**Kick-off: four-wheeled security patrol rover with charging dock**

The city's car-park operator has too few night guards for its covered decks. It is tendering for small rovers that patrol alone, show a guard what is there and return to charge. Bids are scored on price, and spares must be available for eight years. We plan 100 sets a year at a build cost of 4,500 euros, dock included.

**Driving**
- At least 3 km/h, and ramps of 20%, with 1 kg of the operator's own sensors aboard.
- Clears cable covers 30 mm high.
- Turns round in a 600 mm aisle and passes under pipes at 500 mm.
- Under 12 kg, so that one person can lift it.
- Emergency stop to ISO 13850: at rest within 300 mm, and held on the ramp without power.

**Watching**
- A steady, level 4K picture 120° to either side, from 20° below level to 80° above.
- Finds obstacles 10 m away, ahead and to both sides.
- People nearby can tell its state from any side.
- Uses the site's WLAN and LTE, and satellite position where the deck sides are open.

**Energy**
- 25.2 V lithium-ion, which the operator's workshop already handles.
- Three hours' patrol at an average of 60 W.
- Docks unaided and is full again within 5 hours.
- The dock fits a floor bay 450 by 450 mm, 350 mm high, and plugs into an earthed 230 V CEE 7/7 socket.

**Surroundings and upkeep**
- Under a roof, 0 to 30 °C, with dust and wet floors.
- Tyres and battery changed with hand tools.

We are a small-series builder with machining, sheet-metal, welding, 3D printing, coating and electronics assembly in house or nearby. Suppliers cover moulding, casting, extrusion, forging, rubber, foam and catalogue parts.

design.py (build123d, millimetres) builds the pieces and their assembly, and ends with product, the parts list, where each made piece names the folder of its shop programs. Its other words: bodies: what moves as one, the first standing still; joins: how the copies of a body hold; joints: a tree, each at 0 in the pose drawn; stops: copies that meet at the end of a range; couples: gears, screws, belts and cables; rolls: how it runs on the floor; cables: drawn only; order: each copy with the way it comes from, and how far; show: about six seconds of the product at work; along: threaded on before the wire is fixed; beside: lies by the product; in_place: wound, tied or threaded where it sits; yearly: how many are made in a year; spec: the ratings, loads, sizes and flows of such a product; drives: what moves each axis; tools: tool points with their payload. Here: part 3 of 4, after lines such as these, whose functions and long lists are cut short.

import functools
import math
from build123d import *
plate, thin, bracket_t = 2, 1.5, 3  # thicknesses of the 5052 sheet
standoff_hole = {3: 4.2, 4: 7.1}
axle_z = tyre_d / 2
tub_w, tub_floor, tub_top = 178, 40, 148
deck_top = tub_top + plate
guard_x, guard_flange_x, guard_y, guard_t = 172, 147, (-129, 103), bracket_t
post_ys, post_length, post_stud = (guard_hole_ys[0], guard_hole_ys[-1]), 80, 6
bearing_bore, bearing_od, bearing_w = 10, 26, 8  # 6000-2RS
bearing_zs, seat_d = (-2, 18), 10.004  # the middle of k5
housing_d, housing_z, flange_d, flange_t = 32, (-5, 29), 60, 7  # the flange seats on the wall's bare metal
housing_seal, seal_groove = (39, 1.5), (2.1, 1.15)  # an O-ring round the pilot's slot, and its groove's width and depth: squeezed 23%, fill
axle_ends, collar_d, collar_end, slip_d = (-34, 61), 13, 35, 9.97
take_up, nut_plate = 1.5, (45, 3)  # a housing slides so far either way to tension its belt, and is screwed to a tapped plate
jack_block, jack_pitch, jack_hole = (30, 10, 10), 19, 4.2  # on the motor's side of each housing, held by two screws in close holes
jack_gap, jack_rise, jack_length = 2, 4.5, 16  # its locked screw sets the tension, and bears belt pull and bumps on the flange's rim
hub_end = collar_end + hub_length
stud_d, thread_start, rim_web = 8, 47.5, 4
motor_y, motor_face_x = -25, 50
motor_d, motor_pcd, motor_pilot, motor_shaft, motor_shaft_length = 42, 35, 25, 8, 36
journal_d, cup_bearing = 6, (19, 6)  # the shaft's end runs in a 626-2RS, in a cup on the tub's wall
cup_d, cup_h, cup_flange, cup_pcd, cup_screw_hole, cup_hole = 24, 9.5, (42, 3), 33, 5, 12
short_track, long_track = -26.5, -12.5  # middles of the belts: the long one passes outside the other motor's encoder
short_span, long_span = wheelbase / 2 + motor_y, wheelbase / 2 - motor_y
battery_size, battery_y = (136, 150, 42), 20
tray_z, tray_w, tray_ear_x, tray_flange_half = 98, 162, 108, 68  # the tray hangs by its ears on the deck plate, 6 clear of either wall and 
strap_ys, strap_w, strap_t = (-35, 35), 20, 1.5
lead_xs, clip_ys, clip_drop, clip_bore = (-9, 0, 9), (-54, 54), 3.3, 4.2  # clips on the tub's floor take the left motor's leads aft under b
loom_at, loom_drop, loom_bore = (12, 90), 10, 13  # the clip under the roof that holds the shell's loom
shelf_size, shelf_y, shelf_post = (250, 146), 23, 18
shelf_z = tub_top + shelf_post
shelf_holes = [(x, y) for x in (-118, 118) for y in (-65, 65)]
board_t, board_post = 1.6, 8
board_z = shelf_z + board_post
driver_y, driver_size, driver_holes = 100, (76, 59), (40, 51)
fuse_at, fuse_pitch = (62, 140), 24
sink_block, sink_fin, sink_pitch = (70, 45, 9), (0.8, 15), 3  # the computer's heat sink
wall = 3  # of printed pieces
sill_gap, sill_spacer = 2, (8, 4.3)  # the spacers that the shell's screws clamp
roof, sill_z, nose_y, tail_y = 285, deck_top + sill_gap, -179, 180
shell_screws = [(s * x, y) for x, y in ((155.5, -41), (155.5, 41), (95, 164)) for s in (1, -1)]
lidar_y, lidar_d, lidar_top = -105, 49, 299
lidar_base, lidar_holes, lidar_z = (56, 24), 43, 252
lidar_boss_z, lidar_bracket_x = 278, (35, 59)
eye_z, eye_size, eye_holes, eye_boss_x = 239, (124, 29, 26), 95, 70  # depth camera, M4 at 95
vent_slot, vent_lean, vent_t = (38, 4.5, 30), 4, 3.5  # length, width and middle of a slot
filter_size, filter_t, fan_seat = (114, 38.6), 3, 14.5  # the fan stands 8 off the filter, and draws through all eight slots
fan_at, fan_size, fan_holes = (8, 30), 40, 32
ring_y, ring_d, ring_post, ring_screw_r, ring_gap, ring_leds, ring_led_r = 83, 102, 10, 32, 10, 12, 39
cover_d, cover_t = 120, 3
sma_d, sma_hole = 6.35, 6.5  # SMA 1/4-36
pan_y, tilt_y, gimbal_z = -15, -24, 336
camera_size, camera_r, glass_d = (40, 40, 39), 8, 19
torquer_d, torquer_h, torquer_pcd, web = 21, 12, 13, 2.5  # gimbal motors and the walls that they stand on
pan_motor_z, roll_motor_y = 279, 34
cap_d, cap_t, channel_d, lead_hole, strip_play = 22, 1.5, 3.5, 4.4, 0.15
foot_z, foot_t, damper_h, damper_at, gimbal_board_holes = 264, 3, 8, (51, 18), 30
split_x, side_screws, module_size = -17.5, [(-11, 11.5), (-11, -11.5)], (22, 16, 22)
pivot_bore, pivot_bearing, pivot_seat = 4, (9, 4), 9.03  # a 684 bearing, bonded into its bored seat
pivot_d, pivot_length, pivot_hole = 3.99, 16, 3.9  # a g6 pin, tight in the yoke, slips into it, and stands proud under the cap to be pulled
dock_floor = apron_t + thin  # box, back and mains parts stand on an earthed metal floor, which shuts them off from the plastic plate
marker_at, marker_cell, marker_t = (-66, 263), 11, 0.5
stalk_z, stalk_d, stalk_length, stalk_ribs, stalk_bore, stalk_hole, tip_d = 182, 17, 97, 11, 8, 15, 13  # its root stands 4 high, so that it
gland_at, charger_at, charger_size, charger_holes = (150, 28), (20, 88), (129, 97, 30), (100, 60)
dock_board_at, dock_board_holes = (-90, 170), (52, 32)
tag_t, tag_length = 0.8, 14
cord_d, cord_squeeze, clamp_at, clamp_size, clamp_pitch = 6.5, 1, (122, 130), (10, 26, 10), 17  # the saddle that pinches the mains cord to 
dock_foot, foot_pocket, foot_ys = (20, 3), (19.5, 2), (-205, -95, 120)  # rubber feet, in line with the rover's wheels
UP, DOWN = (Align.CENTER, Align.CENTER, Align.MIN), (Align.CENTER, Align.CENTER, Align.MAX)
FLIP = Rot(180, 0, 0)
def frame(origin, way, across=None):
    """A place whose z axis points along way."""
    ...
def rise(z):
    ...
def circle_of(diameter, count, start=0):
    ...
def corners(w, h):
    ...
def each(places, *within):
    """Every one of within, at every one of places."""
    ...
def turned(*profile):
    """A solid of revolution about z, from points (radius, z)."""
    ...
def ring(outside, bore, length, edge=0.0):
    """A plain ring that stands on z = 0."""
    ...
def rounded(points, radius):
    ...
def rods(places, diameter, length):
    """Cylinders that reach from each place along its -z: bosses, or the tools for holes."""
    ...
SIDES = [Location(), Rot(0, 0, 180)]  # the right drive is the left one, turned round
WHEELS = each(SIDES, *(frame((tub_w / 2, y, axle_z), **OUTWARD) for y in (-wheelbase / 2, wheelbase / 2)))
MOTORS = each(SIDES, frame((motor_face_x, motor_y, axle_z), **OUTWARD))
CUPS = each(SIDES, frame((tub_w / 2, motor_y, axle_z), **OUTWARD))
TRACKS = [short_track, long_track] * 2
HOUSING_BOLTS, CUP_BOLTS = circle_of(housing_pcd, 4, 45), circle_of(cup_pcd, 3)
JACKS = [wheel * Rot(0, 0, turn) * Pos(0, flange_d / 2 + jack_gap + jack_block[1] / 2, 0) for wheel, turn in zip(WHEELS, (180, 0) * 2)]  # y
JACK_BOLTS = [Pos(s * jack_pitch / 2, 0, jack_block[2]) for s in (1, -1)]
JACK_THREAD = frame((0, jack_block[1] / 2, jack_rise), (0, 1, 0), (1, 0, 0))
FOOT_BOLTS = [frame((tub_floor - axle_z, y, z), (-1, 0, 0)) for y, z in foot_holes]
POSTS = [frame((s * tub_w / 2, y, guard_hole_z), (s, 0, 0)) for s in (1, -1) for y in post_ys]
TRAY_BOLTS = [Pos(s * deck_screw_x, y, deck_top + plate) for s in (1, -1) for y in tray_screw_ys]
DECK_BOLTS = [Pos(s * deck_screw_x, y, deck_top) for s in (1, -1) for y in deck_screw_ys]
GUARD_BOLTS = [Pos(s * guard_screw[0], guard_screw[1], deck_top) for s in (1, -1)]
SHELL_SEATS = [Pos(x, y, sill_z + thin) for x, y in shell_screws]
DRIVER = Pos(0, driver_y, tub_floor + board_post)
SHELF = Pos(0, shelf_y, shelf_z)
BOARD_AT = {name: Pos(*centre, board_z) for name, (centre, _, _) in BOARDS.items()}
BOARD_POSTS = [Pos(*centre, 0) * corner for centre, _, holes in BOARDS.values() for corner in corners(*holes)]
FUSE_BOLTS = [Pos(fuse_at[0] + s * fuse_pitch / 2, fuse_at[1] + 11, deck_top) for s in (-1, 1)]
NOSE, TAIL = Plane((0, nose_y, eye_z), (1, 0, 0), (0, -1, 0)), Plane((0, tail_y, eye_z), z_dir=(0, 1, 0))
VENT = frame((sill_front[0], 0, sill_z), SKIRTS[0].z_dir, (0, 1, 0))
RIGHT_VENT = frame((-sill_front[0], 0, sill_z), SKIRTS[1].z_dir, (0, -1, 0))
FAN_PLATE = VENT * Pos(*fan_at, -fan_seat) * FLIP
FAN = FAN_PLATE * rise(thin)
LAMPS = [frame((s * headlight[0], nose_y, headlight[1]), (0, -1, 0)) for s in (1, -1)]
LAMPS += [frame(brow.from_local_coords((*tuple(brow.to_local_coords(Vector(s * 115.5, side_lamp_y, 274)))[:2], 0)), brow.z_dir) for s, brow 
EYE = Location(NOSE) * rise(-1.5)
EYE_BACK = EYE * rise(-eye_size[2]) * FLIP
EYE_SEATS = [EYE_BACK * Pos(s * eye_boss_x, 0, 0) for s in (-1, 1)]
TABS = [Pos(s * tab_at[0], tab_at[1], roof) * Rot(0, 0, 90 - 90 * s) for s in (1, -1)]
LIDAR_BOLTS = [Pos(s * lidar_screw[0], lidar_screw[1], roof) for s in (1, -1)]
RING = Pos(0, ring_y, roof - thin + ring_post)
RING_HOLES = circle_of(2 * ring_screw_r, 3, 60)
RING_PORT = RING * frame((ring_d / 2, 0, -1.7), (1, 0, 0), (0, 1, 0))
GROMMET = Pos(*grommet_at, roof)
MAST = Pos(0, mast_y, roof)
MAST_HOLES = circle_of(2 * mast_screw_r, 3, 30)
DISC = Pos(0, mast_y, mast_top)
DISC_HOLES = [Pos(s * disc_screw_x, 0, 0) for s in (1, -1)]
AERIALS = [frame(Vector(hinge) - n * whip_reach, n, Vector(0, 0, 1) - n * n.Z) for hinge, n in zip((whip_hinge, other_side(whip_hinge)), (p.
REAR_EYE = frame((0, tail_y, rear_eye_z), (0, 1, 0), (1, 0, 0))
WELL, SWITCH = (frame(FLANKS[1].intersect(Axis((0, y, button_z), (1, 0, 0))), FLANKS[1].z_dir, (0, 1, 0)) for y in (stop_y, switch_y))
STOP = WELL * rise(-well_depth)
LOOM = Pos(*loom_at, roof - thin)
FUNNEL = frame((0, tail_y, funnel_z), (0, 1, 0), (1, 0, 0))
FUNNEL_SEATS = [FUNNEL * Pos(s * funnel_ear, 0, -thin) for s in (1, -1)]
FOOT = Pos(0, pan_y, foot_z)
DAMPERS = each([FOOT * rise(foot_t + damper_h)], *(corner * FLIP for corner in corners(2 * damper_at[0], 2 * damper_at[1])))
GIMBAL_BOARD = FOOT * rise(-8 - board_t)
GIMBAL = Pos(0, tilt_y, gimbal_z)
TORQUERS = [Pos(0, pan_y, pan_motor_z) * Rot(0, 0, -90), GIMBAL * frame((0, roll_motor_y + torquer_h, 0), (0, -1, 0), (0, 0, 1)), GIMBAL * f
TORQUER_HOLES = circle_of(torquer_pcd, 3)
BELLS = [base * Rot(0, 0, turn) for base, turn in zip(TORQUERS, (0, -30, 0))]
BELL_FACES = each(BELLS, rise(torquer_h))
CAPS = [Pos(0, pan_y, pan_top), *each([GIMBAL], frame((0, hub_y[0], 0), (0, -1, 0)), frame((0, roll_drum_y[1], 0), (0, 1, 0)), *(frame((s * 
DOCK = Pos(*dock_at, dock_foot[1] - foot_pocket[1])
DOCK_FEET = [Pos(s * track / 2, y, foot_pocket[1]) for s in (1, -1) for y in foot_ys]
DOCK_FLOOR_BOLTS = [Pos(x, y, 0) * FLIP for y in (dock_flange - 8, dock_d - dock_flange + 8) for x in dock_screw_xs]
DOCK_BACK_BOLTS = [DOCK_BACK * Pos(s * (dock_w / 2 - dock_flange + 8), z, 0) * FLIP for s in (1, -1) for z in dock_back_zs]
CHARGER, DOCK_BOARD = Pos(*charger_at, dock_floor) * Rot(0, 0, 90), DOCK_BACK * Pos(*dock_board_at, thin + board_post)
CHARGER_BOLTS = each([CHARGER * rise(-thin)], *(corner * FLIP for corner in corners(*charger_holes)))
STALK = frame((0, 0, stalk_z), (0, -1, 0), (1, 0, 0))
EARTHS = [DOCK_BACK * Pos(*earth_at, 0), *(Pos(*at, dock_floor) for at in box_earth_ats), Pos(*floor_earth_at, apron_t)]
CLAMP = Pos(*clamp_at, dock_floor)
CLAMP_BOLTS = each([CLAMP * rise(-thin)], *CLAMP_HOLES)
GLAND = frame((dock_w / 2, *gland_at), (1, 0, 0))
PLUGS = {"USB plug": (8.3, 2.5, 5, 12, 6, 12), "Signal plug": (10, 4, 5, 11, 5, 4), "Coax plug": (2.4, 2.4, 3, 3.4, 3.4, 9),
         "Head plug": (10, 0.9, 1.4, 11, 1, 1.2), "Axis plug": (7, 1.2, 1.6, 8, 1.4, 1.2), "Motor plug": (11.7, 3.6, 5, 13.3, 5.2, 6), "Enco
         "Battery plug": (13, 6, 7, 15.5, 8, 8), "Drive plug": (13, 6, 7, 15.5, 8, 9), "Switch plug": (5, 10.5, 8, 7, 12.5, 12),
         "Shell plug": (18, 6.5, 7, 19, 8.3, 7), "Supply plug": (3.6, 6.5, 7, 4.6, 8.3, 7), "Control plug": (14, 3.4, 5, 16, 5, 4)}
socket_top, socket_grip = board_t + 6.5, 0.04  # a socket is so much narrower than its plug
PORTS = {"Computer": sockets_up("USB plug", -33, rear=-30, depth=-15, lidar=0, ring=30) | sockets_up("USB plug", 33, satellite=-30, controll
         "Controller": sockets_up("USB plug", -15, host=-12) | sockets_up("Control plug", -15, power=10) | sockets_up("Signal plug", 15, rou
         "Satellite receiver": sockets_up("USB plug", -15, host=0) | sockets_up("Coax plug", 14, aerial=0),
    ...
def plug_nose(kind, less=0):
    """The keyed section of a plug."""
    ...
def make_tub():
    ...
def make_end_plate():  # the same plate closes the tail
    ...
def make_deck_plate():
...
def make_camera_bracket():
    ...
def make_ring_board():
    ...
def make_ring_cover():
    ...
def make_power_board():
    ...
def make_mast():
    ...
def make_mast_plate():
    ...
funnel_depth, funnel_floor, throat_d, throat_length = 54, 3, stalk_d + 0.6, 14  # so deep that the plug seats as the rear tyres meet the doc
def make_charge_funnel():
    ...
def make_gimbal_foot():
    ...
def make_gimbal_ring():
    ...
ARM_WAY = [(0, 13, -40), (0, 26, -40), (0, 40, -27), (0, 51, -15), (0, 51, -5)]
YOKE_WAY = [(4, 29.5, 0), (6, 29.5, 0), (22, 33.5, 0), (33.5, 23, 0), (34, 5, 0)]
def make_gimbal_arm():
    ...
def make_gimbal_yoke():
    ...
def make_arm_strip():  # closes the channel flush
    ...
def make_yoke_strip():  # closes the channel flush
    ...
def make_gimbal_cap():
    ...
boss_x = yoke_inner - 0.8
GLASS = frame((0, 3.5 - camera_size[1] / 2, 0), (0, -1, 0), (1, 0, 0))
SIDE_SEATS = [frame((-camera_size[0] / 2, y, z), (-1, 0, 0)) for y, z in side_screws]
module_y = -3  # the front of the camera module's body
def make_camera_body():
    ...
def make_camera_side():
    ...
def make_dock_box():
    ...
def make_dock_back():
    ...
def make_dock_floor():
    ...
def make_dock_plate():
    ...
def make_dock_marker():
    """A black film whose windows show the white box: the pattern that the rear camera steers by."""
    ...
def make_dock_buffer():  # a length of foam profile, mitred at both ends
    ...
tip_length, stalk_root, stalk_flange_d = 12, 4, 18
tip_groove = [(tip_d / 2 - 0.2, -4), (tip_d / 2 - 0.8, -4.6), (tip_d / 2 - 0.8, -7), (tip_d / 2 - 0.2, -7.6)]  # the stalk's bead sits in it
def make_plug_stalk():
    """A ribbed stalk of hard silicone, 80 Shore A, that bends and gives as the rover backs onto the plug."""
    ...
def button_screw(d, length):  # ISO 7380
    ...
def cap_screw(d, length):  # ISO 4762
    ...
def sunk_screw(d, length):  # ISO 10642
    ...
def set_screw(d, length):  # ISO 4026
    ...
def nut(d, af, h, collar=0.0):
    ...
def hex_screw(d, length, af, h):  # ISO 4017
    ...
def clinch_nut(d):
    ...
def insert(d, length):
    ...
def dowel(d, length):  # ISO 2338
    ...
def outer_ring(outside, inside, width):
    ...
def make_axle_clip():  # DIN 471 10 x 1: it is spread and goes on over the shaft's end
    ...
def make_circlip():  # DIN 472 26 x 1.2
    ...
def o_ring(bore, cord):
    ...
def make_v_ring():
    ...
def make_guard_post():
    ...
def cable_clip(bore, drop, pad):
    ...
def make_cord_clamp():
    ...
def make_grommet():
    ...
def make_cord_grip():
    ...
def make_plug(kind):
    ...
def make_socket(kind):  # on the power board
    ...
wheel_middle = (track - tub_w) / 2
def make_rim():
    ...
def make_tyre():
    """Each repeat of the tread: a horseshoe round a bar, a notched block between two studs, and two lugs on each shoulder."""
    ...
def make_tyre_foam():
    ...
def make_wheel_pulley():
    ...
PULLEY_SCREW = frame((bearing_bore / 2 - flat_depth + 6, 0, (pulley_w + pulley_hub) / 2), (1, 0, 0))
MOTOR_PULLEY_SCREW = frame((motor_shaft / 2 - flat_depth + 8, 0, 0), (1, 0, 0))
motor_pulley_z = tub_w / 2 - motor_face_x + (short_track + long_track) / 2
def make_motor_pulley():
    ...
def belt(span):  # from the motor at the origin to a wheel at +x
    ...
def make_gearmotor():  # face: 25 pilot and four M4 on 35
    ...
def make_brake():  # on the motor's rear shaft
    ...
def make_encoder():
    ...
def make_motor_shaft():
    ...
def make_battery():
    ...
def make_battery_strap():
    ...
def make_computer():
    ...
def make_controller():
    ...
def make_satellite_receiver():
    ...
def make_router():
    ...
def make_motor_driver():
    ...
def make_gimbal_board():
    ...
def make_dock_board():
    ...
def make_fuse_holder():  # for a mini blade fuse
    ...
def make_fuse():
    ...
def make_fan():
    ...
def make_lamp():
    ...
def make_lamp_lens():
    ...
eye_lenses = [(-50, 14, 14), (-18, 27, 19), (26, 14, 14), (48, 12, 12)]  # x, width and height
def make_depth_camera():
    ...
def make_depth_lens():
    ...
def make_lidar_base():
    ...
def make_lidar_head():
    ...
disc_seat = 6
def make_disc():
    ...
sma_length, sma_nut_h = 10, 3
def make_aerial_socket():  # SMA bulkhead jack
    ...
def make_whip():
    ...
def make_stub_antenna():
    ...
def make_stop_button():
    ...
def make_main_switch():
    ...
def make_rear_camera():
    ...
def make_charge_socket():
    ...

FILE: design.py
def make_charge_plug():
    return turned((0, -tip_length), (tip_d / 2 - 1, -tip_length), (tip_d / 2, 1 - tip_length), *((r + 0.2, z) for r, z in reversed(tip_groove)), (tip_d / 2, 2.5), (tip_d / 2 - 0.5, 3), (4, 3), (4, 1), (1.3, 1), (1.3, 3), (0, 3.5))


def make_ring_socket():  # USB-C
    with BuildPart() as socket:
        Box(9.2, 3.4, 7.5, align=DOWN)
        extrude(plug_nose("USB plug", socket_grip), amount=-5, mode=Mode.SUBTRACT)
    return socket.part


def make_ring_plug():
    with BuildPart() as plug:
        extrude(plug_nose("USB plug"), amount=-5)
        with BuildSketch(Plane.XZ):
            add(rounded([(7, 0), (7, 12), (-11, 12), (-11, 0)], 2))
        extrude(amount=3.5, both=True)
        with Locations(frame((-11, 0, 6), (-1, 0, 0))):
            Cone(3.2, 2.5, 7, align=UP)
    return plug.part


def make_damper():
    return turned((0, -5), (1.5, -5), (1.5, 0), (4, 0), (4, 1), (3.4, 4), (4, damper_h - 1), (4, damper_h), (1.5, damper_h), (1.5, damper_h - 4), (0, damper_h - 4))


torquer_tap = 3


def make_gimbal_stator():
    with BuildPart() as stator:
        add(turned((3.03, 0), (torquer_d / 2, 0), (torquer_d / 2, 3.5), (8, 3.5), (8, 8), (3.03, 8)))
        add(rods(each(TORQUER_HOLES, FLIP), 2, torquer_tap + 0.3), mode=Mode.SUBTRACT)
    return stator.part


def make_gimbal_rotor():
    with BuildPart() as rotor:
        add(turned((lead_hole / 2, 0.5), (3, 0.5), (3, 8.05), (8.3, 8.05), (8.3, 3.9), (torquer_d / 2, 3.9), (torquer_d / 2, torquer_h), (lead_hole / 2, torquer_h)))
        add(rods(each([rise(torquer_h)], *TORQUER_HOLES), 2, torquer_tap + 0.3), mode=Mode.SUBTRACT)
    return rotor.part


def make_camera_module():
    with BuildPart() as camera:
        with Locations((0, module_y, 0)):
            Box(*module_size, align=(Align.CENTER, Align.MIN, Align.CENTER))
        add(frame((0, module_y, 0), (0, -1, 0)) * turned((0, 0), (7.5, 0), (7.5, 11), (6, 11), (6, 10), (4.2, 10), (4.2, 9), (2.5, 10), (0, 10.4)))
    return camera.part


def make_camera_glass():
    return turned((0, -1), (glass_d / 2, -1), (glass_d / 2, 0), (0, 0))


def make_charger():
    with BuildPart() as charger:
        Box(*charger_size, align=UP)
        with Locations((0, -charger_size[1] / 2, charger_size[2])):
            Box(80, 24, 16, align=DOWN, mode=Mode.SUBTRACT)
        with BuildSketch(Plane.XY.offset(charger_size[2])):
            with Locations((0, 8)):
                with GridLocations(10, 0, 11, 1):
                    SlotOverall(60, 4, rotation=90)
        extrude(amount=-1, mode=Mode.SUBTRACT)
        add(rods(each(corners(*charger_holes), FLIP), 3, 6), mode=Mode.SUBTRACT)
    return charger.part


def make_board_support():  # split barbs at both ends
    top = board_post + board_t
    with BuildPart() as support:
        add(turned((0, -thin - 3), (1.1, -thin - 3), (2, -thin), (1.55, -thin), (1.55, 0), (3, 0), (3, board_post), (1.55, board_post), (1.55, top), (2, top), (1.1, top + 3), (0, top + 3)))
        with Locations((0, 0, -3), (0, 0, board_post + 3)):
            Box(1.2, 6, 8, mode=Mode.SUBTRACT)
    return support.part


def make_dock_foot():
    r, h = dock_foot[0] / 2, dock_foot[1]
    return turned((0, 0), (r - 0.6, 0), (r, -0.6), (r, 0.5 - h), (r - 0.5, -h), (0, -h))


def make_earth_tag():  # its nut clamps it to bare metal
    with BuildPart() as tag:
        with BuildSketch():
            Circle(4)
            Rectangle(4, tag_length, align=(Align.CENTER, Align.MIN))
            Circle(4.3 / 2, mode=Mode.SUBTRACT)
        extrude(amount=tag_t)
        with Locations((0, tag_length, 0)):
            Box(4, 6, 4, align=(Align.CENTER, Align.MAX, Align.MIN))
    return tag.part


def make_mains_plug():  # CEE 7/7
    with BuildPart() as plug:
        add(turned((0, 0), (5, 0), (7, 18), (14, 26), (18, 34), (18, 52), (0, 52)))
        with Locations((0, 9.5, 52), (0, -9.5, 52)):
            Cylinder(2.4, 19, align=UP)
    return plug.part


# ------------------------------------------------------------------ where every copy stands


def behind(places, grip):
    """On the far face of what a screw passes through, looking away from it."""
    return each(places, rise(-grip) * FLIP)


HOME = [Location()]
BATTERY = Pos(0, battery_y, tray_z + plate)
LIDAR = Pos(0, lidar_y, lidar_z + thin)
PULLEYS = [wheel * rise(middle) * (FLIP if middle == long_track else Location()) for wheel, middle in zip(WHEELS, TRACKS)]
CUP_SCREWS = each(each(CUPS, rise(cup_flange[1])), *CUP_BOLTS)
HOUSING_SCREWS = each(each(WHEELS, rise(flange_t)), *HOUSING_BOLTS)
BLOCK_SCREWS = each(JACKS, *JACK_BOLTS)
RING_SEATS = each([RING], *RING_HOLES)
FAN_SEATS = each([FAN_PLATE], *corners(fan_holes, fan_holes))
GIMBAL_BOARD_SEATS = each([GIMBAL_BOARD * rise(board_t)], *(c * FLIP for c in corners(gimbal_board_holes, gimbal_board_holes)))
TAGS = each([DOCK], *each(EARTHS, rise(thin)))
MAINS_PLUG = frame((735, 605, 18), (1, 1, 0), (0, 0, 1))

AT = {
    "Tub": HOME, "End plate": SIDES, "Deck plate": [rise(tub_top)], "Left guard": HOME, "Right guard": HOME,
    "Nut plate": behind(WHEELS, plate), "Housing screw": HOUSING_SCREWS,
    "Jack block": JACKS, "Block screw": BLOCK_SCREWS, "Block nut": behind(BLOCK_SCREWS, jack_block[2] + plate),
    "Jack screw": each(JACKS, JACK_THREAD * rise(jack_length - jack_block[1] - jack_gap)), "Jack nut": each(JACKS, JACK_THREAD),
    "Deck nut": behind(DECK_BOLTS, 2 * plate) + behind(GUARD_BOLTS, plate + guard_t), "Deck screw": DECK_BOLTS + GUARD_BOLTS,
    "Guard post": POSTS, "Post nut": behind(POSTS, plate), "Guard screw": each(POSTS, rise(post_length + guard_t)),
    "Bearing housing": WHEELS, "Housing seal": each(WHEELS, rise(seal_groove[1] / 2)), "Bearing outer ring": each(WHEELS, *map(rise, bearing_zs)), "Bearing inner ring": each(WHEELS, *map(rise, bearing_zs)),
    "Outer spacer": each(WHEELS, rise(bearing_zs[0] + bearing_w)), "Inner spacer": each(WHEELS, rise(bearing_zs[0] + bearing_w)),
    "Circlip": each(WHEELS, rise(bearing_zs[0] - 1.2)), "Axle": WHEELS, "Axle clip": each(WHEELS, rise(bearing_zs[0] - 1)), "V-ring": each(WHEELS, rise(housing_z[1])),
    "Wheel hub": each(WHEELS, rise(collar_end) * Rot(0, 0, 90)), "Hub pin": each(WHEELS, frame((-8, 0, pin_z), (1, 0, 0))),
    "Rim": each(WHEELS, rise(wheel_middle)), "Tyre": each(WHEELS, rise(wheel_middle)), "Tyre foam": each(WHEELS, rise(wheel_middle)),
    "Wheel washer": each(WHEELS, rise(hub_end + rim_web)), "Wheel nut": each(WHEELS, rise(hub_end + rim_web + 1.6)),
    "Wheel pulley": PULLEYS, "Wheel pulley screw": each(PULLEYS, PULLEY_SCREW),
    "Motor bracket": MOTORS, "Bracket nut": behind(each(MOTORS, *FOOT_BOLTS), plate + bracket_t), "Bracket screw": each(MOTORS, *FOOT_BOLTS),
    "Gearmotor": MOTORS, "Brake": MOTORS, "Encoder": MOTORS, "Motor shaft": MOTORS, "Motor screw": each(each(MOTORS, rise(bracket_t)), *circle_of(motor_pcd, 4, 45)),
    "Motor pulley": each(MOTORS, rise(motor_pulley_z)), "Motor pulley screw": each(MOTORS, rise(motor_pulley_z) * MOTOR_PULLEY_SCREW),
    "Short belt": each(SIDES, frame((tub_w / 2 + short_track, motor_y, axle_z), (-1, 0, 0), (0, -1, 0))),
    "Long belt": each(SIDES, frame((tub_w / 2 + long_track, motor_y, axle_z), (1, 0, 0), (0, 1, 0))),
    "Bearing cup": CUPS, "Cup outer ring": CUPS, "Cup inner ring": CUPS, "Cup screw": CUP_SCREWS, "Cup nut": behind(CUP_SCREWS, cup_flange[1] + plate),
    "Motor driver": [DRIVER], "Driver standoff": each([DRIVER * rise(-board_post)], *corners(*driver_holes)), "Driver screw": each([DRIVER * rise(board_t)], *corners(*driver_holes)),
    "Battery tray": [BATTERY * rise(-plate)], "Tray nut": behind(TRAY_BOLTS, 3 * plate), "Tray screw": TRAY_BOLTS,
    "Cable clip": [Pos(x, y, tub_floor + plate) * FLIP for x in lead_xs for y in clip_ys], "Loom clip": [LOOM], "Battery": [BATTERY], "Battery strap": [BATTERY * Pos(0, y, -plate) for y in strap_ys],
    "Fuse holder": [Pos(*fuse_at, deck_top)], "Fuse": [Pos(*fuse_at, deck_top + 7)], "Fuse nut": behind(FUSE_BOLTS, plate), "Fuse screw": each(FUSE_BOLTS, rise(2.5)),
    "Electronics plate": [SHELF], "Plate standoff": [SHELF * Pos(*hole, -shelf_post) for hole in shelf_holes], "Plate screw": [SHELF * Pos(*hole, thin) for hole in shelf_holes],
    "Board standoff": each(BOARD_POSTS, rise(shelf_z)), "Board screw": each(BOARD_POSTS, rise(board_z + board_t)), **{name: [place] for name, place in BOARD_AT.items()},
    "Computer fan": [BOARD_AT["Computer"] * rise(board_t + sink_block[2] + sink_fin[1])],
    "Hood": HOME, "Chin": HOME, "Left cheek": HOME, "Right cheek": HOME, "Left haunch": HOME, "Right haunch": HOME, "Sill": HOME, "Shell gasket": [rise(deck_top)],
    "Shell nut": SHELL_SEATS, "Shell spacer": [Pos(x, y, deck_top) for x, y in shell_screws],
    "Shell screw": [Pos(x, y, tub_top - guard_t) * FLIP for x, y in shell_screws[:4]], "Tail screw": [Pos(x, y, tub_top) * FLIP for x, y in shell_screws[4:]],
    "Sensor carrier": HOME, "Carrier insert": each(TABS, rise(-thin)) + DAMPERS, "Camera bezel": [Location(NOSE)], "Bezel insert": EYE_SEATS,
    "Left vent": [VENT], "Right vent": [RIGHT_VENT], "Fan insert": FAN_SEATS,
    "Vent filter": [vent * Pos(s * fan_at[0], fan_at[1], -vent_t - filter_t) for s, vent in ((1, VENT), (-1, RIGHT_VENT))],
    "Fan plate": [FAN_PLATE], "Fan": [FAN], "Fan screw": each(FAN_SEATS, rise(thin + 10)),
    "Lamp": LAMPS, "Lamp lens": LAMPS, "Lamp seal": each(LAMPS, rise(0.6)), "Lamp nut": behind(LAMPS, thin),
    "Depth camera": [EYE], "Depth lens": [EYE * Pos(x + (w - h) / 2, 0, -2.5) for x, w, h in eye_lenses], "Camera bracket": [EYE_BACK],
    "Depth camera screw": [EYE_BACK * Pos(s * eye_holes / 2, 0, plate) for s in (-1, 1)], "Camera bracket screw": each(EYE_SEATS, rise(plate)),
    "Lidar bracket": [LIDAR * rise(-thin)], "Lidar base": [LIDAR], "Lidar head": [LIDAR * rise(lidar_base[1])],
    "Lidar screw": behind(each([LIDAR], *corners(lidar_holes, lidar_holes)), thin), "Lidar nut": behind(LIDAR_BOLTS, roof - lidar_boss_z + thin), "Lidar bracket screw": LIDAR_BOLTS,
    "Hatch": [rise(roof - thin)], "Hatch tab": TABS, "Tab screw": each(TABS, rise(thin)),
    "Ring standoff": each(RING_SEATS, rise(-ring_post)), "Ring board": [RING], "Ring socket": [RING_PORT], "Ring plug": [RING_PORT], "Grommet": [GROMMET], "Ring spacer": each(RING_SEATS, rise(board_t)), "Ring cover": [RING * rise(board_t + ring_gap)],
    "Ring screw": each(RING_SEATS, rise(board_t + ring_gap + cover_t)),
    "Mast": [MAST], "Mast insert": each([MAST], *(hole * FLIP for hole in MAST_HOLES)) + each([DISC], *DISC_HOLES), "Mast plate": [MAST * rise(-thin - bracket_t)], "Mast screw": behind(each([MAST], *MAST_HOLES), thin + bracket_t),
    "Satellite antenna": [DISC], "Disc screw": each([DISC * rise(disc_seat)], *DISC_HOLES),
    "Aerial socket": each(AERIALS, rise(-thin)), "Aerial nut": AERIALS, "Whip antenna": each(AERIALS[:2], rise(sma_nut_h)), "Stub antenna": [AERIALS[2] * rise(sma_nut_h)],
    "Stop well": [WELL], "Stop button": [STOP], "Rear camera": [REAR_EYE], "Panel nut": behind([STOP], wall) + behind([REAR_EYE], thin), "Main switch": [SWITCH], "Switch nut": behind([SWITCH], thin),
    "Charge funnel": [FUNNEL], "Funnel insert": FUNNEL_SEATS, "Funnel screw": each(FUNNEL_SEATS, rise(thin)), "Charge socket": [FUNNEL * rise(-funnel_depth)], "Socket nut": behind([FUNNEL], funnel_depth + funnel_floor),
    "Damper": DAMPERS, "Gimbal foot": [FOOT], "Foot screw": each(DAMPERS, rise(damper_h + foot_t)), "Foot insert": GIMBAL_BOARD_SEATS,
    "Gimbal board": [GIMBAL_BOARD], "Gimbal board screw": each(GIMBAL_BOARD_SEATS, rise(board_t)), "Gimbal ring": [Pos(0, pan_y, roof)],
    "Gimbal stator": TORQUERS, "Gimbal rotor": BELLS, "Stator screw": behind(each(TORQUERS, *TORQUER_HOLES), web), "Rotor screw": each(each(BELL_FACES, rise(web)), *TORQUER_HOLES),
    "Gimbal arm": [GIMBAL], "Gimbal yoke": [GIMBAL], "Arm strip": [GIMBAL], "Yoke strip": [GIMBAL], "Gimbal cap": CAPS, "Camera body": [GIMBAL], "Camera side": [GIMBAL], "Camera module": [GIMBAL], "Camera glass": [GIMBAL * GLASS],
    "Camera screw": each([GIMBAL], *SIDE_SEATS), "Pivot outer ring": [GIMBAL * frame((-boss_x, 0, 0), (1, 0, 0))], "Pivot inner ring": [GIMBAL * frame((-boss_x, 0, 0), (1, 0, 0))],
    "Pivot pin": [GIMBAL * frame((pivot_bearing[1] - boss_x, 0, 0), (-1, 0, 0))],
}

IN_DOCK = {
    "Dock plate": HOME, "Dock floor": HOME, "Dock box": HOME, "Dock back": HOME, "Dock floor nut": behind(DOCK_FLOOR_BOLTS, dock_floor + thin), "Dock floor screw": DOCK_FLOOR_BOLTS,
    "Dock back nut": behind(DOCK_BACK_BOLTS, 2 * thin), "Dock back screw": DOCK_BACK_BOLTS,
    "Dock marker": [frame((marker_at[0], 0, marker_at[1]), (0, -1, 0), (1, 0, 0))], "Dock buffer": HOME, "Plug stalk": [STALK], "Charge plug": [STALK * rise(stalk_length)],
    "Charger": [CHARGER], "Charger screw": CHARGER_BOLTS,
    "Dock board": [DOCK_BOARD], "Board support": each([DOCK_BOARD * rise(-board_post)], *corners(*dock_board_holes)),
    "Earth stud": EARTHS, "Earth tag": each(EARTHS, rise(thin)), "Earth nut": each(EARTHS, rise(thin + tag_t)), "Cord grip": [GLAND], "Cord clamp": [CLAMP], "Clamp screw": CLAMP_BOLTS, "Dock foot": DOCK_FEET,
}
AT |= {name: each([DOCK], *places) for name, places in IN_DOCK.items()} | {"Mains plug": [MAINS_PLUG]}

# a plug in every socket: PLUGGED names it by its unit's copy and the port, and SEATED gives the copy that it sits in
PLUGGED, SEATED = {}, {}
for unit, ports in PORTS.items():
    for k, place in enumerate(AT[unit], 1):
        for port, (kind, mouth) in ports.items():
            AT.setdefault(kind, []).append(place * mouth)
            PLUGGED[f"{unit}-{k}", port] = plug = f"{kind}-{len(AT[kind])}"
            SEATED[plug] = f"{unit}-{k}"
            if unit == "Power board":
                socket = kind.replace("plug", "socket")
                AT.setdefault(socket, []).append(place * mouth)
                SEATED[plug] = f"{socket}-{len(AT[socket])}"

if __name__ == "__main__":
    def placed(name, piece):
        return [place * piece for place in AT[name]]

    assembly = Compound(children=[
        *placed("Tub", make_tub()),  # Tub
        *placed("End plate", make_end_plate()),  # End plate
        *placed("Deck plate", make_deck_plate()),  # Deck plate
        *placed("Left guard", make_left_guard()),  # Left guard
        *placed("Right guard", make_right_guard()),  # Right guard
        *placed("Nut plate", make_nut_plate()),  # Nut plate
        *placed("Housing screw", cap_screw(4, 12)),  # Housing screw
        *placed("Jack block", make_jack_block()),  # Jack block
        *placed("Block screw", button_screw(4, 16)),  # Block screw
        *placed("Block nut", clinch_nut(4)),  # Block nut
        *placed("Jack screw", hex_screw(4, jack_length, 7, 2.8)),  # Jack screw
        *placed("Jack nut", nut(4, 7, 2)),  # Jack nut
        *placed("Deck nut", clinch_nut(4)),  # Deck nut
        *placed("Deck screw", button_screw(4, 8)),  # Deck screw
        *placed("Guard post", make_guard_post()),  # Guard post
        *placed("Post nut", clinch_nut(4)),  # Post nut
        *placed("Guard screw", button_screw(4, 8)),  # Guard screw
        *placed("Bearing housing", make_bearing_housing()),  # Bearing housing
        *placed("Housing seal", o_ring(*housing_seal)),  # Housing seal
        *placed("Bearing outer ring", outer_ring(bearing_od, 15.3, bearing_w)),  # Bearing outer ring
        *placed("Bearing inner ring", ring(15.1, bearing_bore, bearing_w)),  # Bearing inner ring
        *placed("Outer spacer", make_outer_spacer()),  # Outer spacer
        *placed("Inner spacer", make_inner_spacer()),  # Inner spacer
        *placed("Circlip", make_circlip()),  # Circlip
        *placed("Axle", make_axle()),  # Axle
        *placed("Axle clip", make_axle_clip()),  # Axle clip
        *placed("V-ring", make_v_ring()),  # V-ring
        *placed("Wheel hub", make_wheel_hub()),  # Wheel hub
        *placed("Hub pin", dowel(3, 16)),  # Hub pin
        *placed("Rim", make_rim()),  # Rim
        *placed("Tyre", make_tyre()),  # Tyre
        *placed("Tyre foam", make_tyre_foam()),  # Tyre foam
        *placed("Wheel washer", ring(16, 8.4, 1.6)),  # Wheel washer
        *placed("Wheel nut", nut(8, 13, 6.8, 2.4)),  # Wheel nut
        *placed("Wheel pulley", make_wheel_pulley()),  # Wheel pulley
        *placed("Wheel pulley screw", set_screw(4, 6)),  # Wheel pulley screw
        *placed("Motor bracket", make_motor_bracket()),  # Motor bracket
        *placed("Bracket nut", clinch_nut(4)),  # Bracket nut
        *placed("Bracket screw", button_screw(4, 8)),  # Bracket screw
        *placed("Gearmotor", make_gearmotor()),  # Gearmotor
        *placed("Brake", make_brake()),  # Brake
        *placed("Encoder", make_encoder()),  # Encoder
        *placed("Motor shaft", make_motor_shaft()),  # Motor shaft
        *placed("Motor screw", button_screw(4, 10)),  # Motor screw
        *placed("Motor pulley", make_motor_pulley()),  # Motor pulley
        *placed("Motor pulley screw", set_screw(4, 8)),  # Motor pulley screw
        *placed("Short belt", belt(short_span)),  # Short belt
        *placed("Long belt", belt(long_span)),  # Long belt
        *placed("Bearing cup", make_bearing_cup()),  # Bearing cup
        *placed("Cup outer ring", outer_ring(cup_bearing[0], 10.4, cup_bearing[1])),  # Cup outer ring
        *placed("Cup inner ring", ring(10.2, journal_d, cup_bearing[1])),  # Cup inner ring
        *placed("Cup screw", button_screw(4, 8)),  # Cup screw
        *placed("Cup nut", clinch_nut(4)),  # Cup nut
        *placed("Motor driver", make_motor_driver()),  # Motor driver
        *placed("Driver standoff", ring(standoff_hole[3], 3, 8)),  # Driver standoff
        *placed("Driver screw", button_screw(3, 6)),  # Driver screw
        *placed("Battery tray", make_battery_tray()),  # Battery tray
        *placed("Tray nut", clinch_nut(4)),  # Tray nut
        *placed("Tray screw", button_screw(4, 8)),  # Tray screw
        *placed("Cable clip", cable_clip(clip_bore, clip_drop, 8)),  # Cable clip
        *placed("Loom clip", cable_clip(loom_bore, loom_drop, 20)),  # Loom clip
        *placed("Battery", make_battery()),  # Battery
        *placed("Battery strap", make_battery_strap()),  # Battery strap
        *placed("Fuse holder", make_fuse_holder()),  # Fuse holder
        *placed("Fuse", make_fuse()),  # Fuse
        *placed("Fuse nut", clinch_nut(3)),  # Fuse nut
        *placed("Fuse screw", button_screw(3, 8)),  # Fuse screw
        *placed("Electronics plate", make_electronics_plate()),  # Electronics plate
        *placed("Plate standoff", ring(standoff_hole[4], 4, 18)),  # Plate standoff
        *placed("Plate screw", button_screw(4, 8)),  # Plate screw
        *placed("Board standoff", ring(standoff_hole[3], 3, 8)),  # Board standoff
        *placed("Board screw", button_screw(3, 6)),  # Board screw
        *placed("Computer", make_computer()),  # Computer
        *placed("Computer fan", make_fan()),  # Computer fan
        *placed("Controller", make_controller()),  # Controller
        *placed("Satellite receiver", make_satellite_receiver()),  # Satellite receiver
        *placed("Router", make_router()),  # Router
        *placed("Power board", make_power_board()),  # Power board
        *placed("Hood", make_hood()),  # Hood
        *placed("Chin", make_chin()),  # Chin
        *placed("Left cheek", make_left_cheek()),  # Left cheek
        *placed("Right cheek", make_right_cheek()),  # Right cheek
        *placed("Left haunch", make_left_haunch()),  # Left haunch
        *placed("Right haunch", make_right_haunch()),  # Right haunch
        *placed("Sill", make_sill()),  # Sill
        *placed("Shell gasket", make_shell_gasket()),  # Shell gasket
        *placed("Shell nut", clinch_nut(4)),  # Shell nut
        *placed("Shell spacer", ring(*sill_spacer, sill_gap)),  # Shell spacer
        *placed("Shell screw", button_screw(4, 12)),  # Shell screw
        *placed("Tail screw", button_screw(4, 8)),  # Tail screw
        *placed("Sensor carrier", make_sensor_carrier()),  # Sensor carrier
        *placed("Carrier insert", insert(3, 6)),  # Carrier insert
        *placed("Camera bezel", make_camera_bezel()),  # Camera bezel
        *placed("Bezel insert", insert(3, 6)),  # Bezel insert
        *placed("Left vent", make_left_vent()),  # Left vent
        *placed("Right vent", make_right_vent()),  # Right vent
        *placed("Fan insert", insert(3, 4)),  # Fan insert
        *placed("Vent filter", make_vent_filter()),  # Vent filter
        *placed("Fan plate", make_fan_plate()),  # Fan plate
        *placed("Fan", make_fan()),  # Fan
        *placed("Fan screw", cap_screw(3, 16)),  # Fan screw
        *placed("Lamp", make_lamp()),  # Lamp
        *placed("Lamp lens", make_lamp_lens()),  # Lamp lens
        *placed("Lamp seal", o_ring(10, 1.5)),  # Lamp seal
        *placed("Lamp nut", nut(10, 16, 5)),  # Lamp nut
        *placed("Depth camera", make_depth_camera()),  # Depth camera
        *placed("Depth lens", make_depth_lens()),  # Depth lens
        *placed("Camera bracket", make_camera_bracket()),  # Camera bracket
        *placed("Depth camera screw", button_screw(4, 6)),  # Depth camera screw
        *placed("Camera bracket screw", button_screw(3, 6)),  # Camera bracket screw
        *placed("Lidar bracket", make_lidar_bracket()),  # Lidar bracket
        *placed("Lidar base", make_lidar_base()),  # Lidar base
        *placed("Lidar head", make_lidar_head()),  # Lidar head
        *placed("Lidar screw", button_screw(3, 6)),  # Lidar screw
        *placed("Lidar nut", clinch_nut(3)),  # Lidar nut
        *placed("Lidar bracket screw", button_screw(3, 12)),  # Lidar bracket screw
        *placed("Hatch", make_hatch()),  # Hatch
        *placed("Hatch tab", make_hatch_tab()),  # Hatch tab
        *placed("Tab screw", button_screw(3, 8)),  # Tab screw
        *placed("Ring standoff", ring(standoff_hole[3], 3, 10)),  # Ring standoff
        *placed("Ring board", make_ring_board()),  # Ring board
        *placed("Ring socket", make_ring_socket()),  # Ring socket
        *placed("Ring plug", make_ring_plug()),  # Ring plug
        *placed("Grommet", make_grommet()),  # Grommet
        *placed("Ring spacer", ring(6, 3.2, ring_gap)),  # Ring spacer
        *placed("Ring cover", make_ring_cover()),  # Ring cover
        *placed("Ring screw", button_screw(3, 20)),  # Ring screw
        *placed("Mast", make_mast()),  # Mast
        *placed("Mast insert", insert(3, 6)),  # Mast insert
        *placed("Mast plate", make_mast_plate()),  # Mast plate
        *placed("Mast screw", button_screw(3, 10)),  # Mast screw
        *placed("Satellite antenna", make_disc()),  # Satellite antenna
        *placed("Disc screw", cap_screw(3, 10)),  # Disc screw
        *placed("Aerial socket", make_aerial_socket()),  # Aerial socket
        *placed("Aerial nut", nut(sma_d, 8, sma_nut_h)),  # Aerial nut
        *placed("Whip antenna", make_whip()),  # Whip antenna
        *placed("Stub antenna", make_stub_antenna()),  # Stub antenna
        *placed("Stop well", make_stop_well()),  # Stop well
        *placed("Stop button", make_stop_button()),  # Stop button
        *placed("Rear camera", make_rear_camera()),  # Rear camera
        *placed("Panel nut", nut(16, 19, 3)),  # Panel nut
        *placed("Main switch", make_main_switch()),  # Main switch
        *placed("Switch nut", nut(19, 22, 3)),  # Switch nut
        *placed("Charge funnel", make_charge_funnel()),  # Charge funnel
        *placed("Funnel insert", insert(3, 6)),  # Funnel insert
        *placed("Funnel screw", button_screw(3, 6)),  # Funnel screw
        *placed("Charge socket", make_charge_socket()),  # Charge socket
        *placed("Socket nut", nut(12, 15, 3)),  # Socket nut
        *placed("Damper", make_damper()),  # Damper
        *placed("Gimbal foot", make_gimbal_foot()),  # Gimbal foot
        *placed("Foot screw", button_screw(3, 6)),  # Foot screw
        *placed("Foot insert", insert(3, 6)),  # Foot insert
        *placed("Gimbal board", make_gimbal_board()),  # Gimbal board
        *placed("Gimbal board screw", button_screw(3, 6)),  # Gimbal board screw
        *placed("Gimbal ring", make_gimbal_ring()),  # Gimbal ring
        *placed("Gimbal stator", make_gimbal_stator()),  # Gimbal stator
        *placed("Gimbal rotor", make_gimbal_rotor()),  # Gimbal rotor
        *placed("Stator screw", cap_screw(2, 5)),  # Stator screw
        *placed("Rotor screw", cap_screw(2, 5)),  # Rotor screw
        *placed("Gimbal arm", make_gimbal_arm()),  # Gimbal arm
        *placed("Gimbal yoke", make_gimbal_yoke()),  # Gimbal yoke
        *placed("Arm strip", make_arm_strip()),  # Arm strip
        *placed("Yoke strip", make_yoke_strip()),  # Yoke strip
        *placed("Gimbal cap", make_gimbal_cap()),  # Gimbal cap
        *placed("Camera body", make_camera_body()),  # Camera body
        *placed("Camera side", make_camera_side()),  # Camera side
        *placed("Camera module", make_camera_module()),  # Camera module
        *placed("Camera glass", make_camera_glass()),  # Camera glass
        *placed("Camera screw", turned((0, -9.5), (0.2, -9.5), (1.1, -7.7), (1.1, 0), (2.1, 0), (2.1, 1), (1.4, 1.8), (0, 1.8))),  # Camera screw
        *placed("Pivot outer ring", outer_ring(pivot_bearing[0], 5.8, pivot_bearing[1])),  # Pivot outer ring
        *placed("Pivot inner ring", ring(5.6, pivot_bore, pivot_bearing[1])),  # Pivot inner ring
        *placed("Pivot pin", dowel(pivot_d, pivot_length)),  # Pivot pin
        *placed("Dock plate", make_dock_plate()),  # Dock plate
        *placed("Dock floor", make_dock_floor()),  # Dock floor
        *placed("Dock box", make_dock_box()),  # Dock box
        *placed("Dock back", make_dock_back()),  # Dock back
        *placed("Dock floor nut", clinch_nut(4)),  # Dock floor nut
        *placed("Dock floor screw", sunk_screw(4, 16)),  # Dock floor screw
        *placed("Dock back nut", clinch_nut(4)),  # Dock back nut
        *placed("Dock back screw", button_screw(4, 8)),  # Dock back screw
        *placed("Dock marker", make_dock_marker()),  # Dock marker
        *placed("Dock buffer", make_dock_buffer()),  # Dock buffer
        *placed("Plug stalk", make_plug_stalk()),  # Plug stalk
        *placed("Charge plug", make_charge_plug()),  # Charge plug
        *placed("Charger", make_charger()),  # Charger
        *placed("Charger screw", button_screw(3, 6)),  # Charger screw
        *placed("Dock board", make_dock_board()),  # Dock board
        *placed("Board support", make_board_support()),  # Board support
        *placed("Earth stud", dowel(4, 12)),  # Earth stud
        *placed("Earth tag", make_earth_tag()),  # Earth tag
        *placed("Earth nut", nut(4, 7, 3.2, 1.8)),  # Earth nut
        *placed("Cord grip", make_cord_grip()),  # Cord grip
        *placed("Cord clamp", make_cord_clamp()),  # Cord clamp
        *placed("Clamp screw", button_screw(3, 10)),  # Clamp screw
        *placed("Dock foot", make_dock_foot()),  # Dock foot
        *placed("Mains plug", make_mains_plug()),  # Mains plug
        *placed("USB plug", make_plug("USB plug")),  # USB plug
        *placed("Signal plug", make_plug("Signal plug")),  # Signal plug
        *placed("Coax plug", make_plug("Coax plug")),  # Coax plug
        *placed("Head plug", make_plug("Head plug")),  # Head plug
        *placed("Motor plug", make_plug("Motor plug")),  # Motor plug
        *placed("Encoder plug", make_plug("Encoder plug")),  # Encoder plug
        *placed("Axis plug", make_plug("Axis plug")),  # Axis plug
        *placed("Battery plug", make_plug("Battery plug")),  # Battery plug
        *placed("Drive plug", make_plug("Drive plug")),  # Drive plug
        *placed("Switch plug", make_plug("Switch plug")),  # Switch plug
        *placed("Shell plug", make_plug("Shell plug")),  # Shell plug
        *placed("Supply plug", make_plug("Supply plug")),  # Supply plug
        *placed("Control plug", make_plug("Control plug")),  # Control plug
        *placed("Battery socket", make_socket("Battery plug")),  # Battery socket
        *placed("Drive socket", make_socket("Drive plug")),  # Drive socket
        *placed("Switch socket", make_socket("Switch plug")),  # Switch socket
        *placed("Shell socket", make_socket("Shell plug")),  # Shell socket
        *placed("Supply socket", make_socket("Supply plug")),  # Supply socket
        *placed("Control socket", make_socket("Control plug")),  # Control socket
        *placed("Signal socket", make_socket("Signal plug")),  # Signal socket
    ])


# ------------------------------------------------------------------ product


def copies(name, *numbers):
    return [f"{name}-{k}" for k in numbers or range(1, len(AT[name]) + 1)]


def place_of(copy):
    name, _, k = copy.rpartition("-")
    return AT[name][int(k) - 1]


def way_of(place, sign=1):
    return [round(sign * v, 4) + 0.0 for v in Plane(place).z_dir]


def point(place, *local):
    return [round(v, 2) for v in (place * Pos(*local or (0, 0, 0))).position]


def put(names, way, travel=40):
    return {"put": names, "from": way, "travel": travel}


def fit(names, travel=20, sign=1, then=()):
    """Steps that bring each copy in along its own z axis; then: the further moves that lead out of the tub or the shell."""
    ways = {}
    for copy in names:
        ways.setdefault(tuple(way_of(place_of(copy), sign)), []).append(copy)
    return [{"put": same, "path": [[round(travel * v, 2) for v in way], *then]} if then else put(same, list(way), travel) for way, same in ways.items()]


def plugs_of(*units):
    return [plug for (unit, _), plug in PLUGGED.items() if unit.rpartition("-")[0] in units]


def joined(names, hosts, kind):
    """Each of names joined to its host; the hosts share them evenly."""
    return [[name, hosts[k * len(hosts) // len(names)], kind] for k, name in enumerate(names)]


def lead(d, finish, *route):
    """A cable through the points of route, its corners rounded."""
    body, points = "chassis", []
    for item in route:
        if isinstance(item, str):
            body = item
        else:
            points.append((body, Vector(*item)))
    ways = [(b - a).normalized() for (_, a), (_, b) in zip(points, points[1:])]
    through = [(*points[0], ways[0])]
    for (body, corner), before, after in zip(points[1:], ways, ways[1:]):
        back = 3.3 * d * math.tan(math.radians(before.get_angle(after)) / 2)
        through += [(body, corner - before * back, before), (body, corner + after * back, after)] if back > 0.05 else [(body, corner, after)]
    through.append((*points[-1], ways[-1]))
    return {"d": d, "finish": finish, "through": [[body, [round(v, 2) for v in p], [round(v, 3) for v in way]] for body, p, way in through]}


def out_of(unit, port, reach):
    """The back of a plug, and a point straight out from it."""
    plug = PLUGGED[unit, port]
    length = PLUGS[plug.rpartition("-")[0]][5]
    return [point(place_of(plug), 0, 0, length), point(place_of(plug), 0, 0, length + reach)]


def down_to(unit, port, z):
    """From the height z straight down into an upright plug."""
    end = out_of(unit, port, 0)[0]
    return [(*end[:2], z), end]


def to_power(port, z, x=0, y=0):
    """From the height z straight down into a plug on the power board, so far off its middle."""
    return [(px + x, py + y, pz) for px, py, pz in down_to("Power board-1", port, z)]


def by_loom(place, port="shell"):
    """Aft through the clip under the roof, round the service loop and down to the power board; place: the lead's own in the bundle."""
    side, out = place.position.X, place.position.Y
    x, y, z = point(LOOM, side, 0, out - loom_drop)
    spread = (side / 2, 1.6 * out) if port == "shell" else (0, 2 * side)
    return [(x, y - 34 - out, z), (x, y + 34 + out, z), (x, y + 34 + out, 232 - out), *to_power(port, 232 - out, *spread)]


def tail(place, start, reach, x=0):
    """A lead that leaves the back of a panel part."""
    return [point(place, x, 0, -start), point(place, x, 0, -start - reach)]


def in_gimbal(*points):
    return [point(GIMBAL, *p) for p in points]


def up_the_arm(port, x):
    """From a plug on the gimbal board through the pan motor's hollow shaft and up the arm."""
    return [*out_of("Gimbal board-1", port, 3), (x, pan_y, pan_motor_z - web - 1.5), (x, pan_y, pan_motor_z), "pan", (x, pan_y, pan_motor_z + torquer_h), (x, pan_y, gimbal_z + ARM_WAY[0][2]),
            *in_gimbal(*((x, y, z) for _, y, z in ARM_WAY[1:-1]))]


def along_the_yoke(port, x, z):
    """On through the roll motor's hollow shaft and along the yoke."""
    return [*up_the_arm(port, x), *in_gimbal((x, ARM_WAY[-1][1], z), (x, roll_motor_y + torquer_h, z)), "roll",
            *in_gimbal((x, roll_motor_y, z), (x, YOKE_WAY[0][1], z), *((*p[:2], z) for p in YOKE_WAY[1:-1]))]


def along_the_floor(unit, port, x, reach, z):
    """From a plug of the left motor round to the floor, aft through the clips at x, and up to the height z before the driver."""
    start, low, riser = out_of(unit, port, reach), tub_floor + plate + clip_drop, driver_y - driver_size[1] / 2 - 3
    return [*start, (x, start[1][1], low), (x, riser, low), (x, riser, z)]


def in_dock(*points):
    return [point(DOCK, *p) for p in points]


def to_charger(x, reach):
    """Into one of the charger's terminals."""
    return [point(DOCK * CHARGER, x, y - charger_size[1] / 2, 22) for y in (-reach, 12)]


def to_tag(k, reach):
    return [point(TAGS[k], 0, tag_length + y, 2) for y in (reach, 0)]


def thread(d, pitch, start, end, male=False, place=Location()):
    return {"male": male, "d": d, "pitch": pitch, "from": point(place, 0, 0, start), "to": point(place, 0, 0, end)}


def made(name, material, finish, **more):
    return {name: {"folder": name.lower().replace(" ", "_"), "material": material, "finish": finish, **more}}


def bought(name, what, finish, material, grams, *threads, **more):
    return {name: {"bought": what, "finish": finish, "material": material, "grams": grams, **({"threads": list(threads)} if threads else {}), **more}}


def standard(what, *names, finish="stainless steel"):
    return {name: {"bought": what, "finish": finish} for name in names}


SHEET, NYLON, BLACK, WHITE, DARK = "aluminium 5052-H32", "PA12", "#22252b paint", "#f1f0ec paint", "#26272b paint"
GEARMOTOR = ("geared brushless DC motor: flat outer-rotor motor 45 x 28, 24 V 65 W, 0.13 N m at 4800 rpm, on a two-stage gearhead 42 x 56, 32:1, shaft with 6 mm end journal, "
             "with spring-applied brake 0.08 N m 24 V 3 W and magnetic encoder with commutation tracks")
COMPUTER = "GPU computer module on a carrier board with 6 USB ports, 12 V 25 W, with heat sink and 40 mm fan"
TORQUER = "brushless gimbal motor 21 x 12, 12 V 3 W, hollow shaft, with ball bearings and magnetic angle sensor"
LIDAR_UNIT, LAMP_UNIT = "time-of-flight lidar 360 degrees, 12 m, 10 Hz, 5 V 1.5 W, with brushless motor", "LED lamp 12 V 3 W, M10 x 1 stud"
EYE_UNIT, TYRE_UNIT = "stereo depth camera 124 x 29 x 26, USB 5 V 3 W", "block-tread tyre 140 x 56 with foam insert"
WHEEL_NAMES = ["left front", "left rear", "right rear", "right front"]
UPWARD, DOWNWARD, AHEAD, ASTERN, LEFT, RIGHT = [0, 0, 1], [0, 0, -1], [0, -1, 0], [0, 1, 0], [1, 0, 0], [-1, 0, 0]
OUT_OF_TUB, OUT_OF_NOSE, OUT_OF_TAIL = [0, 0, 130], [[0, 170, 0], [0, 0, -130]], [[0, -50, 0], [0, 0, -140]]
POWER_SOCKETS = [SEATED[plug] for plug in plugs_of("Power board")]
WALL_NUTS, FLANGE_NUTS = copies("Cup nut") + copies("Block nut") + copies("Post nut"), copies("Deck nut", 1, 2, 3, 4) + copies("Tray nut")  # in the tub
BUNDLE = circle_of(loom_bore - 3.6, 8)  # where the leads lie in the shell's loom
CORD_END = (clamp_at[0] - clamp_size[0] / 2, clamp_at[1], dock_floor + cord_d / 2)  # the mains cord's sheath ends behind its clamp


def axle_unit(k):
    out, back = way_of(WHEELS[k - 1]), way_of(WHEELS[k - 1], -1)
    bearing = lambda n: put([f"Bearing outer ring-{n}", f"Bearing inner ring-{n}"], back)
    return [{"group": f"axle unit {k}", "steps": [{"put": [f"Bearing housing-{k}"]}, bearing(2 * k), put([f"Outer spacer-{k}", f"Inner spacer-{k}"], back), bearing(2 * k - 1), put([f"Circlip-{k}"], back),
                                                  put([f"Axle-{k}"], out, 70), put([f"Axle clip-{k}"], back, 40), put([f"V-ring-{k}"], out), put([f"Wheel hub-{k}"], out),
                                                  put([f"Hub pin-{k}"], UPWARD, 25), put([f"Housing seal-{k}"], back, 45)]},
            put([f"@axle unit {k}"], out, 60)]


def jack_unit(k):
    back = way_of(AT["Jack screw"][k - 1], -1)
    return [{"group": f"jack {k}", "steps": [{"put": [f"Jack screw-{k}"]}, put([f"Jack nut-{k}"], back, 20), put([f"Jack block-{k}"], back, 20)]}, put([f"@jack {k}"], way_of(JACKS[k - 1]), 70)]


def over_axles(name, travel):
    """Steps that bring a piece down into the tub and out along each axle."""
    return [{"put": [f"{name}-{k}"], "path": [[travel * v for v in way_of(place, -1)], [0, round(-place.position.Y / 4), 0], OUT_OF_TUB]} for k, place in enumerate(WHEELS, 1)]


def motor_unit(k):
    four = range(4 * k - 3, 4 * k + 1)
    out, back = way_of(MOTORS[k - 1]), way_of(MOTORS[k - 1], -1)
    return [{"group": f"motor unit {k}", "steps": [{"put": [f"Motor bracket-{k}"]}, *fit(copies("Bracket nut", *four), 8), put([f"Gearmotor-{k}", f"Brake-{k}", f"Encoder-{k}", f"Motor shaft-{k}"], back, 60),
                                                   *fit(copies("Motor screw", *four)), put([f"Motor pulley-{k}"], out, 45), put([f"Motor pulley screw-{k}"], UPWARD, 20)]},
            {"put": [f"@motor unit {k}"], "path": [[11 * v for v in back], OUT_OF_TUB]}]


def cup_unit(k):
    bearing = put([f"Cup outer ring-{k}", f"Cup inner ring-{k}"], way_of(CUPS[k - 1], -1), 15)
    return [{"group": f"cup {k}", "steps": [{"put": [f"Bearing cup-{k}"]}, bearing]}, put([f"@cup {k}"], way_of(CUPS[k - 1]), 30)]


def wheel_unit(k):
    out = way_of(WHEELS[k - 1])
    return [{"group": f"wheel {k}", "steps": [{"put": [f"Tyre-{k}", f"Tyre foam-{k}"]}, put([f"Rim-{k}"], out, 60)]}, put([f"@wheel {k}"], out, 70)]


def torquer(k):
    return [f"Gimbal stator-{k}", f"Gimbal rotor-{k}"]


def trio(name, k):
    return copies(name, *range(3 * k - 2, 3 * k + 1))


def bought_board(name, what, grams, finish="#1d6b3c plastic"):
    return bought(name, what, finish, "FR4", grams)


product = {
    "name": "Security patrol rover with charging dock",
    "yearly": 100,
    "pieces": {
        **made("Tub", SHEET, BLACK), **made("End plate", SHEET, "#343a46 paint"), **made("Deck plate", SHEET, BLACK), **made("Left guard", SHEET, BLACK), **made("Right guard", SHEET, BLACK),
        **made("Battery tray", SHEET, "aluminium"), **made("Electronics plate", SHEET, "aluminium"), **made("Motor bracket", SHEET, "aluminium"),
        **made("Axle", "stainless steel 303", "stainless steel", threads=[thread(stud_d, 1.25, thread_start, axle_ends[1], True)]),
        **made("Bearing housing", "aluminium 6061-T6", "aluminium"), **made("Jack block", "aluminium 6061-T6", "aluminium", threads=[thread(4, 0.7, 0, -jack_block[1], place=JACK_THREAD)]),
        **made("Outer spacer", "aluminium 6061-T6", "aluminium"), **made("Inner spacer", "aluminium 6061-T6", "aluminium"), **made("Wheel hub", "aluminium 6061-T6", "aluminium"),
        **made("Nut plate", "stainless steel 304", "stainless steel", threads=[thread(4, 0.7, 0, nut_plate[1], place=bolt) for bolt in HOUSING_BOLTS]), **made("Bearing cup", "aluminium 6061-T6", "aluminium"),
        **made("Hood", SHEET, WHITE), **made("Chin", SHEET, WHITE), **made("Left cheek", SHEET, WHITE), **made("Right cheek", SHEET, WHITE), **made("Left haunch", SHEET, WHITE), **made("Right haunch", SHEET, WHITE),
        **made("Sill", SHEET, WHITE), **made("Shell gasket", "foam", "black foam"), **made("Sensor carrier", NYLON, "black plastic"), **made("Camera bezel", NYLON, WHITE), **made("Hatch", SHEET, WHITE), **made("Hatch tab", SHEET, WHITE),
        **made("Left vent", NYLON, WHITE), **made("Right vent", NYLON, WHITE), **made("Vent filter", "foam", "black foam"),
        **made("Lidar bracket", SHEET, "aluminium"), **made("Camera bracket", SHEET, "aluminium"), **made("Fan plate", SHEET, "aluminium"), **made("Mast plate", SHEET, "aluminium"),
        **made("Ring board", "FR4", "#171c3a plastic"), **made("Ring cover", "acrylic", "clear"), **made("Power board", "FR4", "#1d6b3c plastic"),
        **made("Mast", NYLON, WHITE), **made("Stop well", NYLON, WHITE), **made("Charge funnel", NYLON, "black plastic"),
        **made("Gimbal foot", NYLON, "black plastic"), **made("Gimbal ring", NYLON, DARK), **made("Gimbal arm", NYLON, DARK), **made("Gimbal yoke", NYLON, DARK), **made("Gimbal cap", NYLON, "#3c3e44 paint"),
        **made("Camera body", NYLON, DARK), **made("Camera side", NYLON, DARK), **made("Arm strip", NYLON, DARK), **made("Yoke strip", NYLON, DARK),
        **made("Dock plate", "HDPE", "#e9ebea plastic"), **made("Dock floor", SHEET, WHITE), **made("Dock box", SHEET, WHITE), **made("Dock back", SHEET, WHITE), **made("Dock marker", "PET", "black plastic"),
        **made("Dock buffer", "foam", "black foam"), **made("Plug stalk", "silicone", "white rubber"),

        **standard("ISO7380 M4x10", "Motor screw"), **standard("ISO7380 M4x12", "Shell screw"), **standard("ISO7380 M4x16", "Block screw"),
        **standard("ISO4762 M4x12", "Housing screw"), **standard(f"ISO4017 M4x{jack_length}", "Jack screw"), **standard("ISO4035 M4", "Jack nut"),
        **standard("ISO7380 M4x8", "Bracket screw", "Cup screw", "Tray screw", "Plate screw", "Tail screw", "Dock back screw"), **standard("ISO7380 M4x8", "Deck screw", "Guard screw", finish="blackened steel"),
        **standard("ISO7380 M4x6", "Depth camera screw"),
        **standard("ISO7380 M3x6", "Driver screw", "Board screw", "Funnel screw", "Camera bracket screw", "Lidar screw", "Foot screw", "Gimbal board screw", "Charger screw"),
        **standard("ISO7380 M3x8", "Tab screw", finish="blackened steel"), **standard("ISO7380 M3x8", "Fuse screw"), **standard("ISO7380 M3x10", "Mast screw", "Clamp screw"), **standard("ISO7380 M3x12", "Lidar bracket screw"), **standard("ISO7380 M3x20", "Ring screw"),
        **standard("ISO4762 M3x16", "Fan screw"), **standard("ISO4762 M3x10", "Disc screw"), **standard("ISO4762 M2x5", "Stator screw", "Rotor screw"), **standard("TAPPING 2.2x9.5", "Camera screw", finish="blackened steel"),
        **standard("ISO10642 M4x16", "Dock floor screw"),
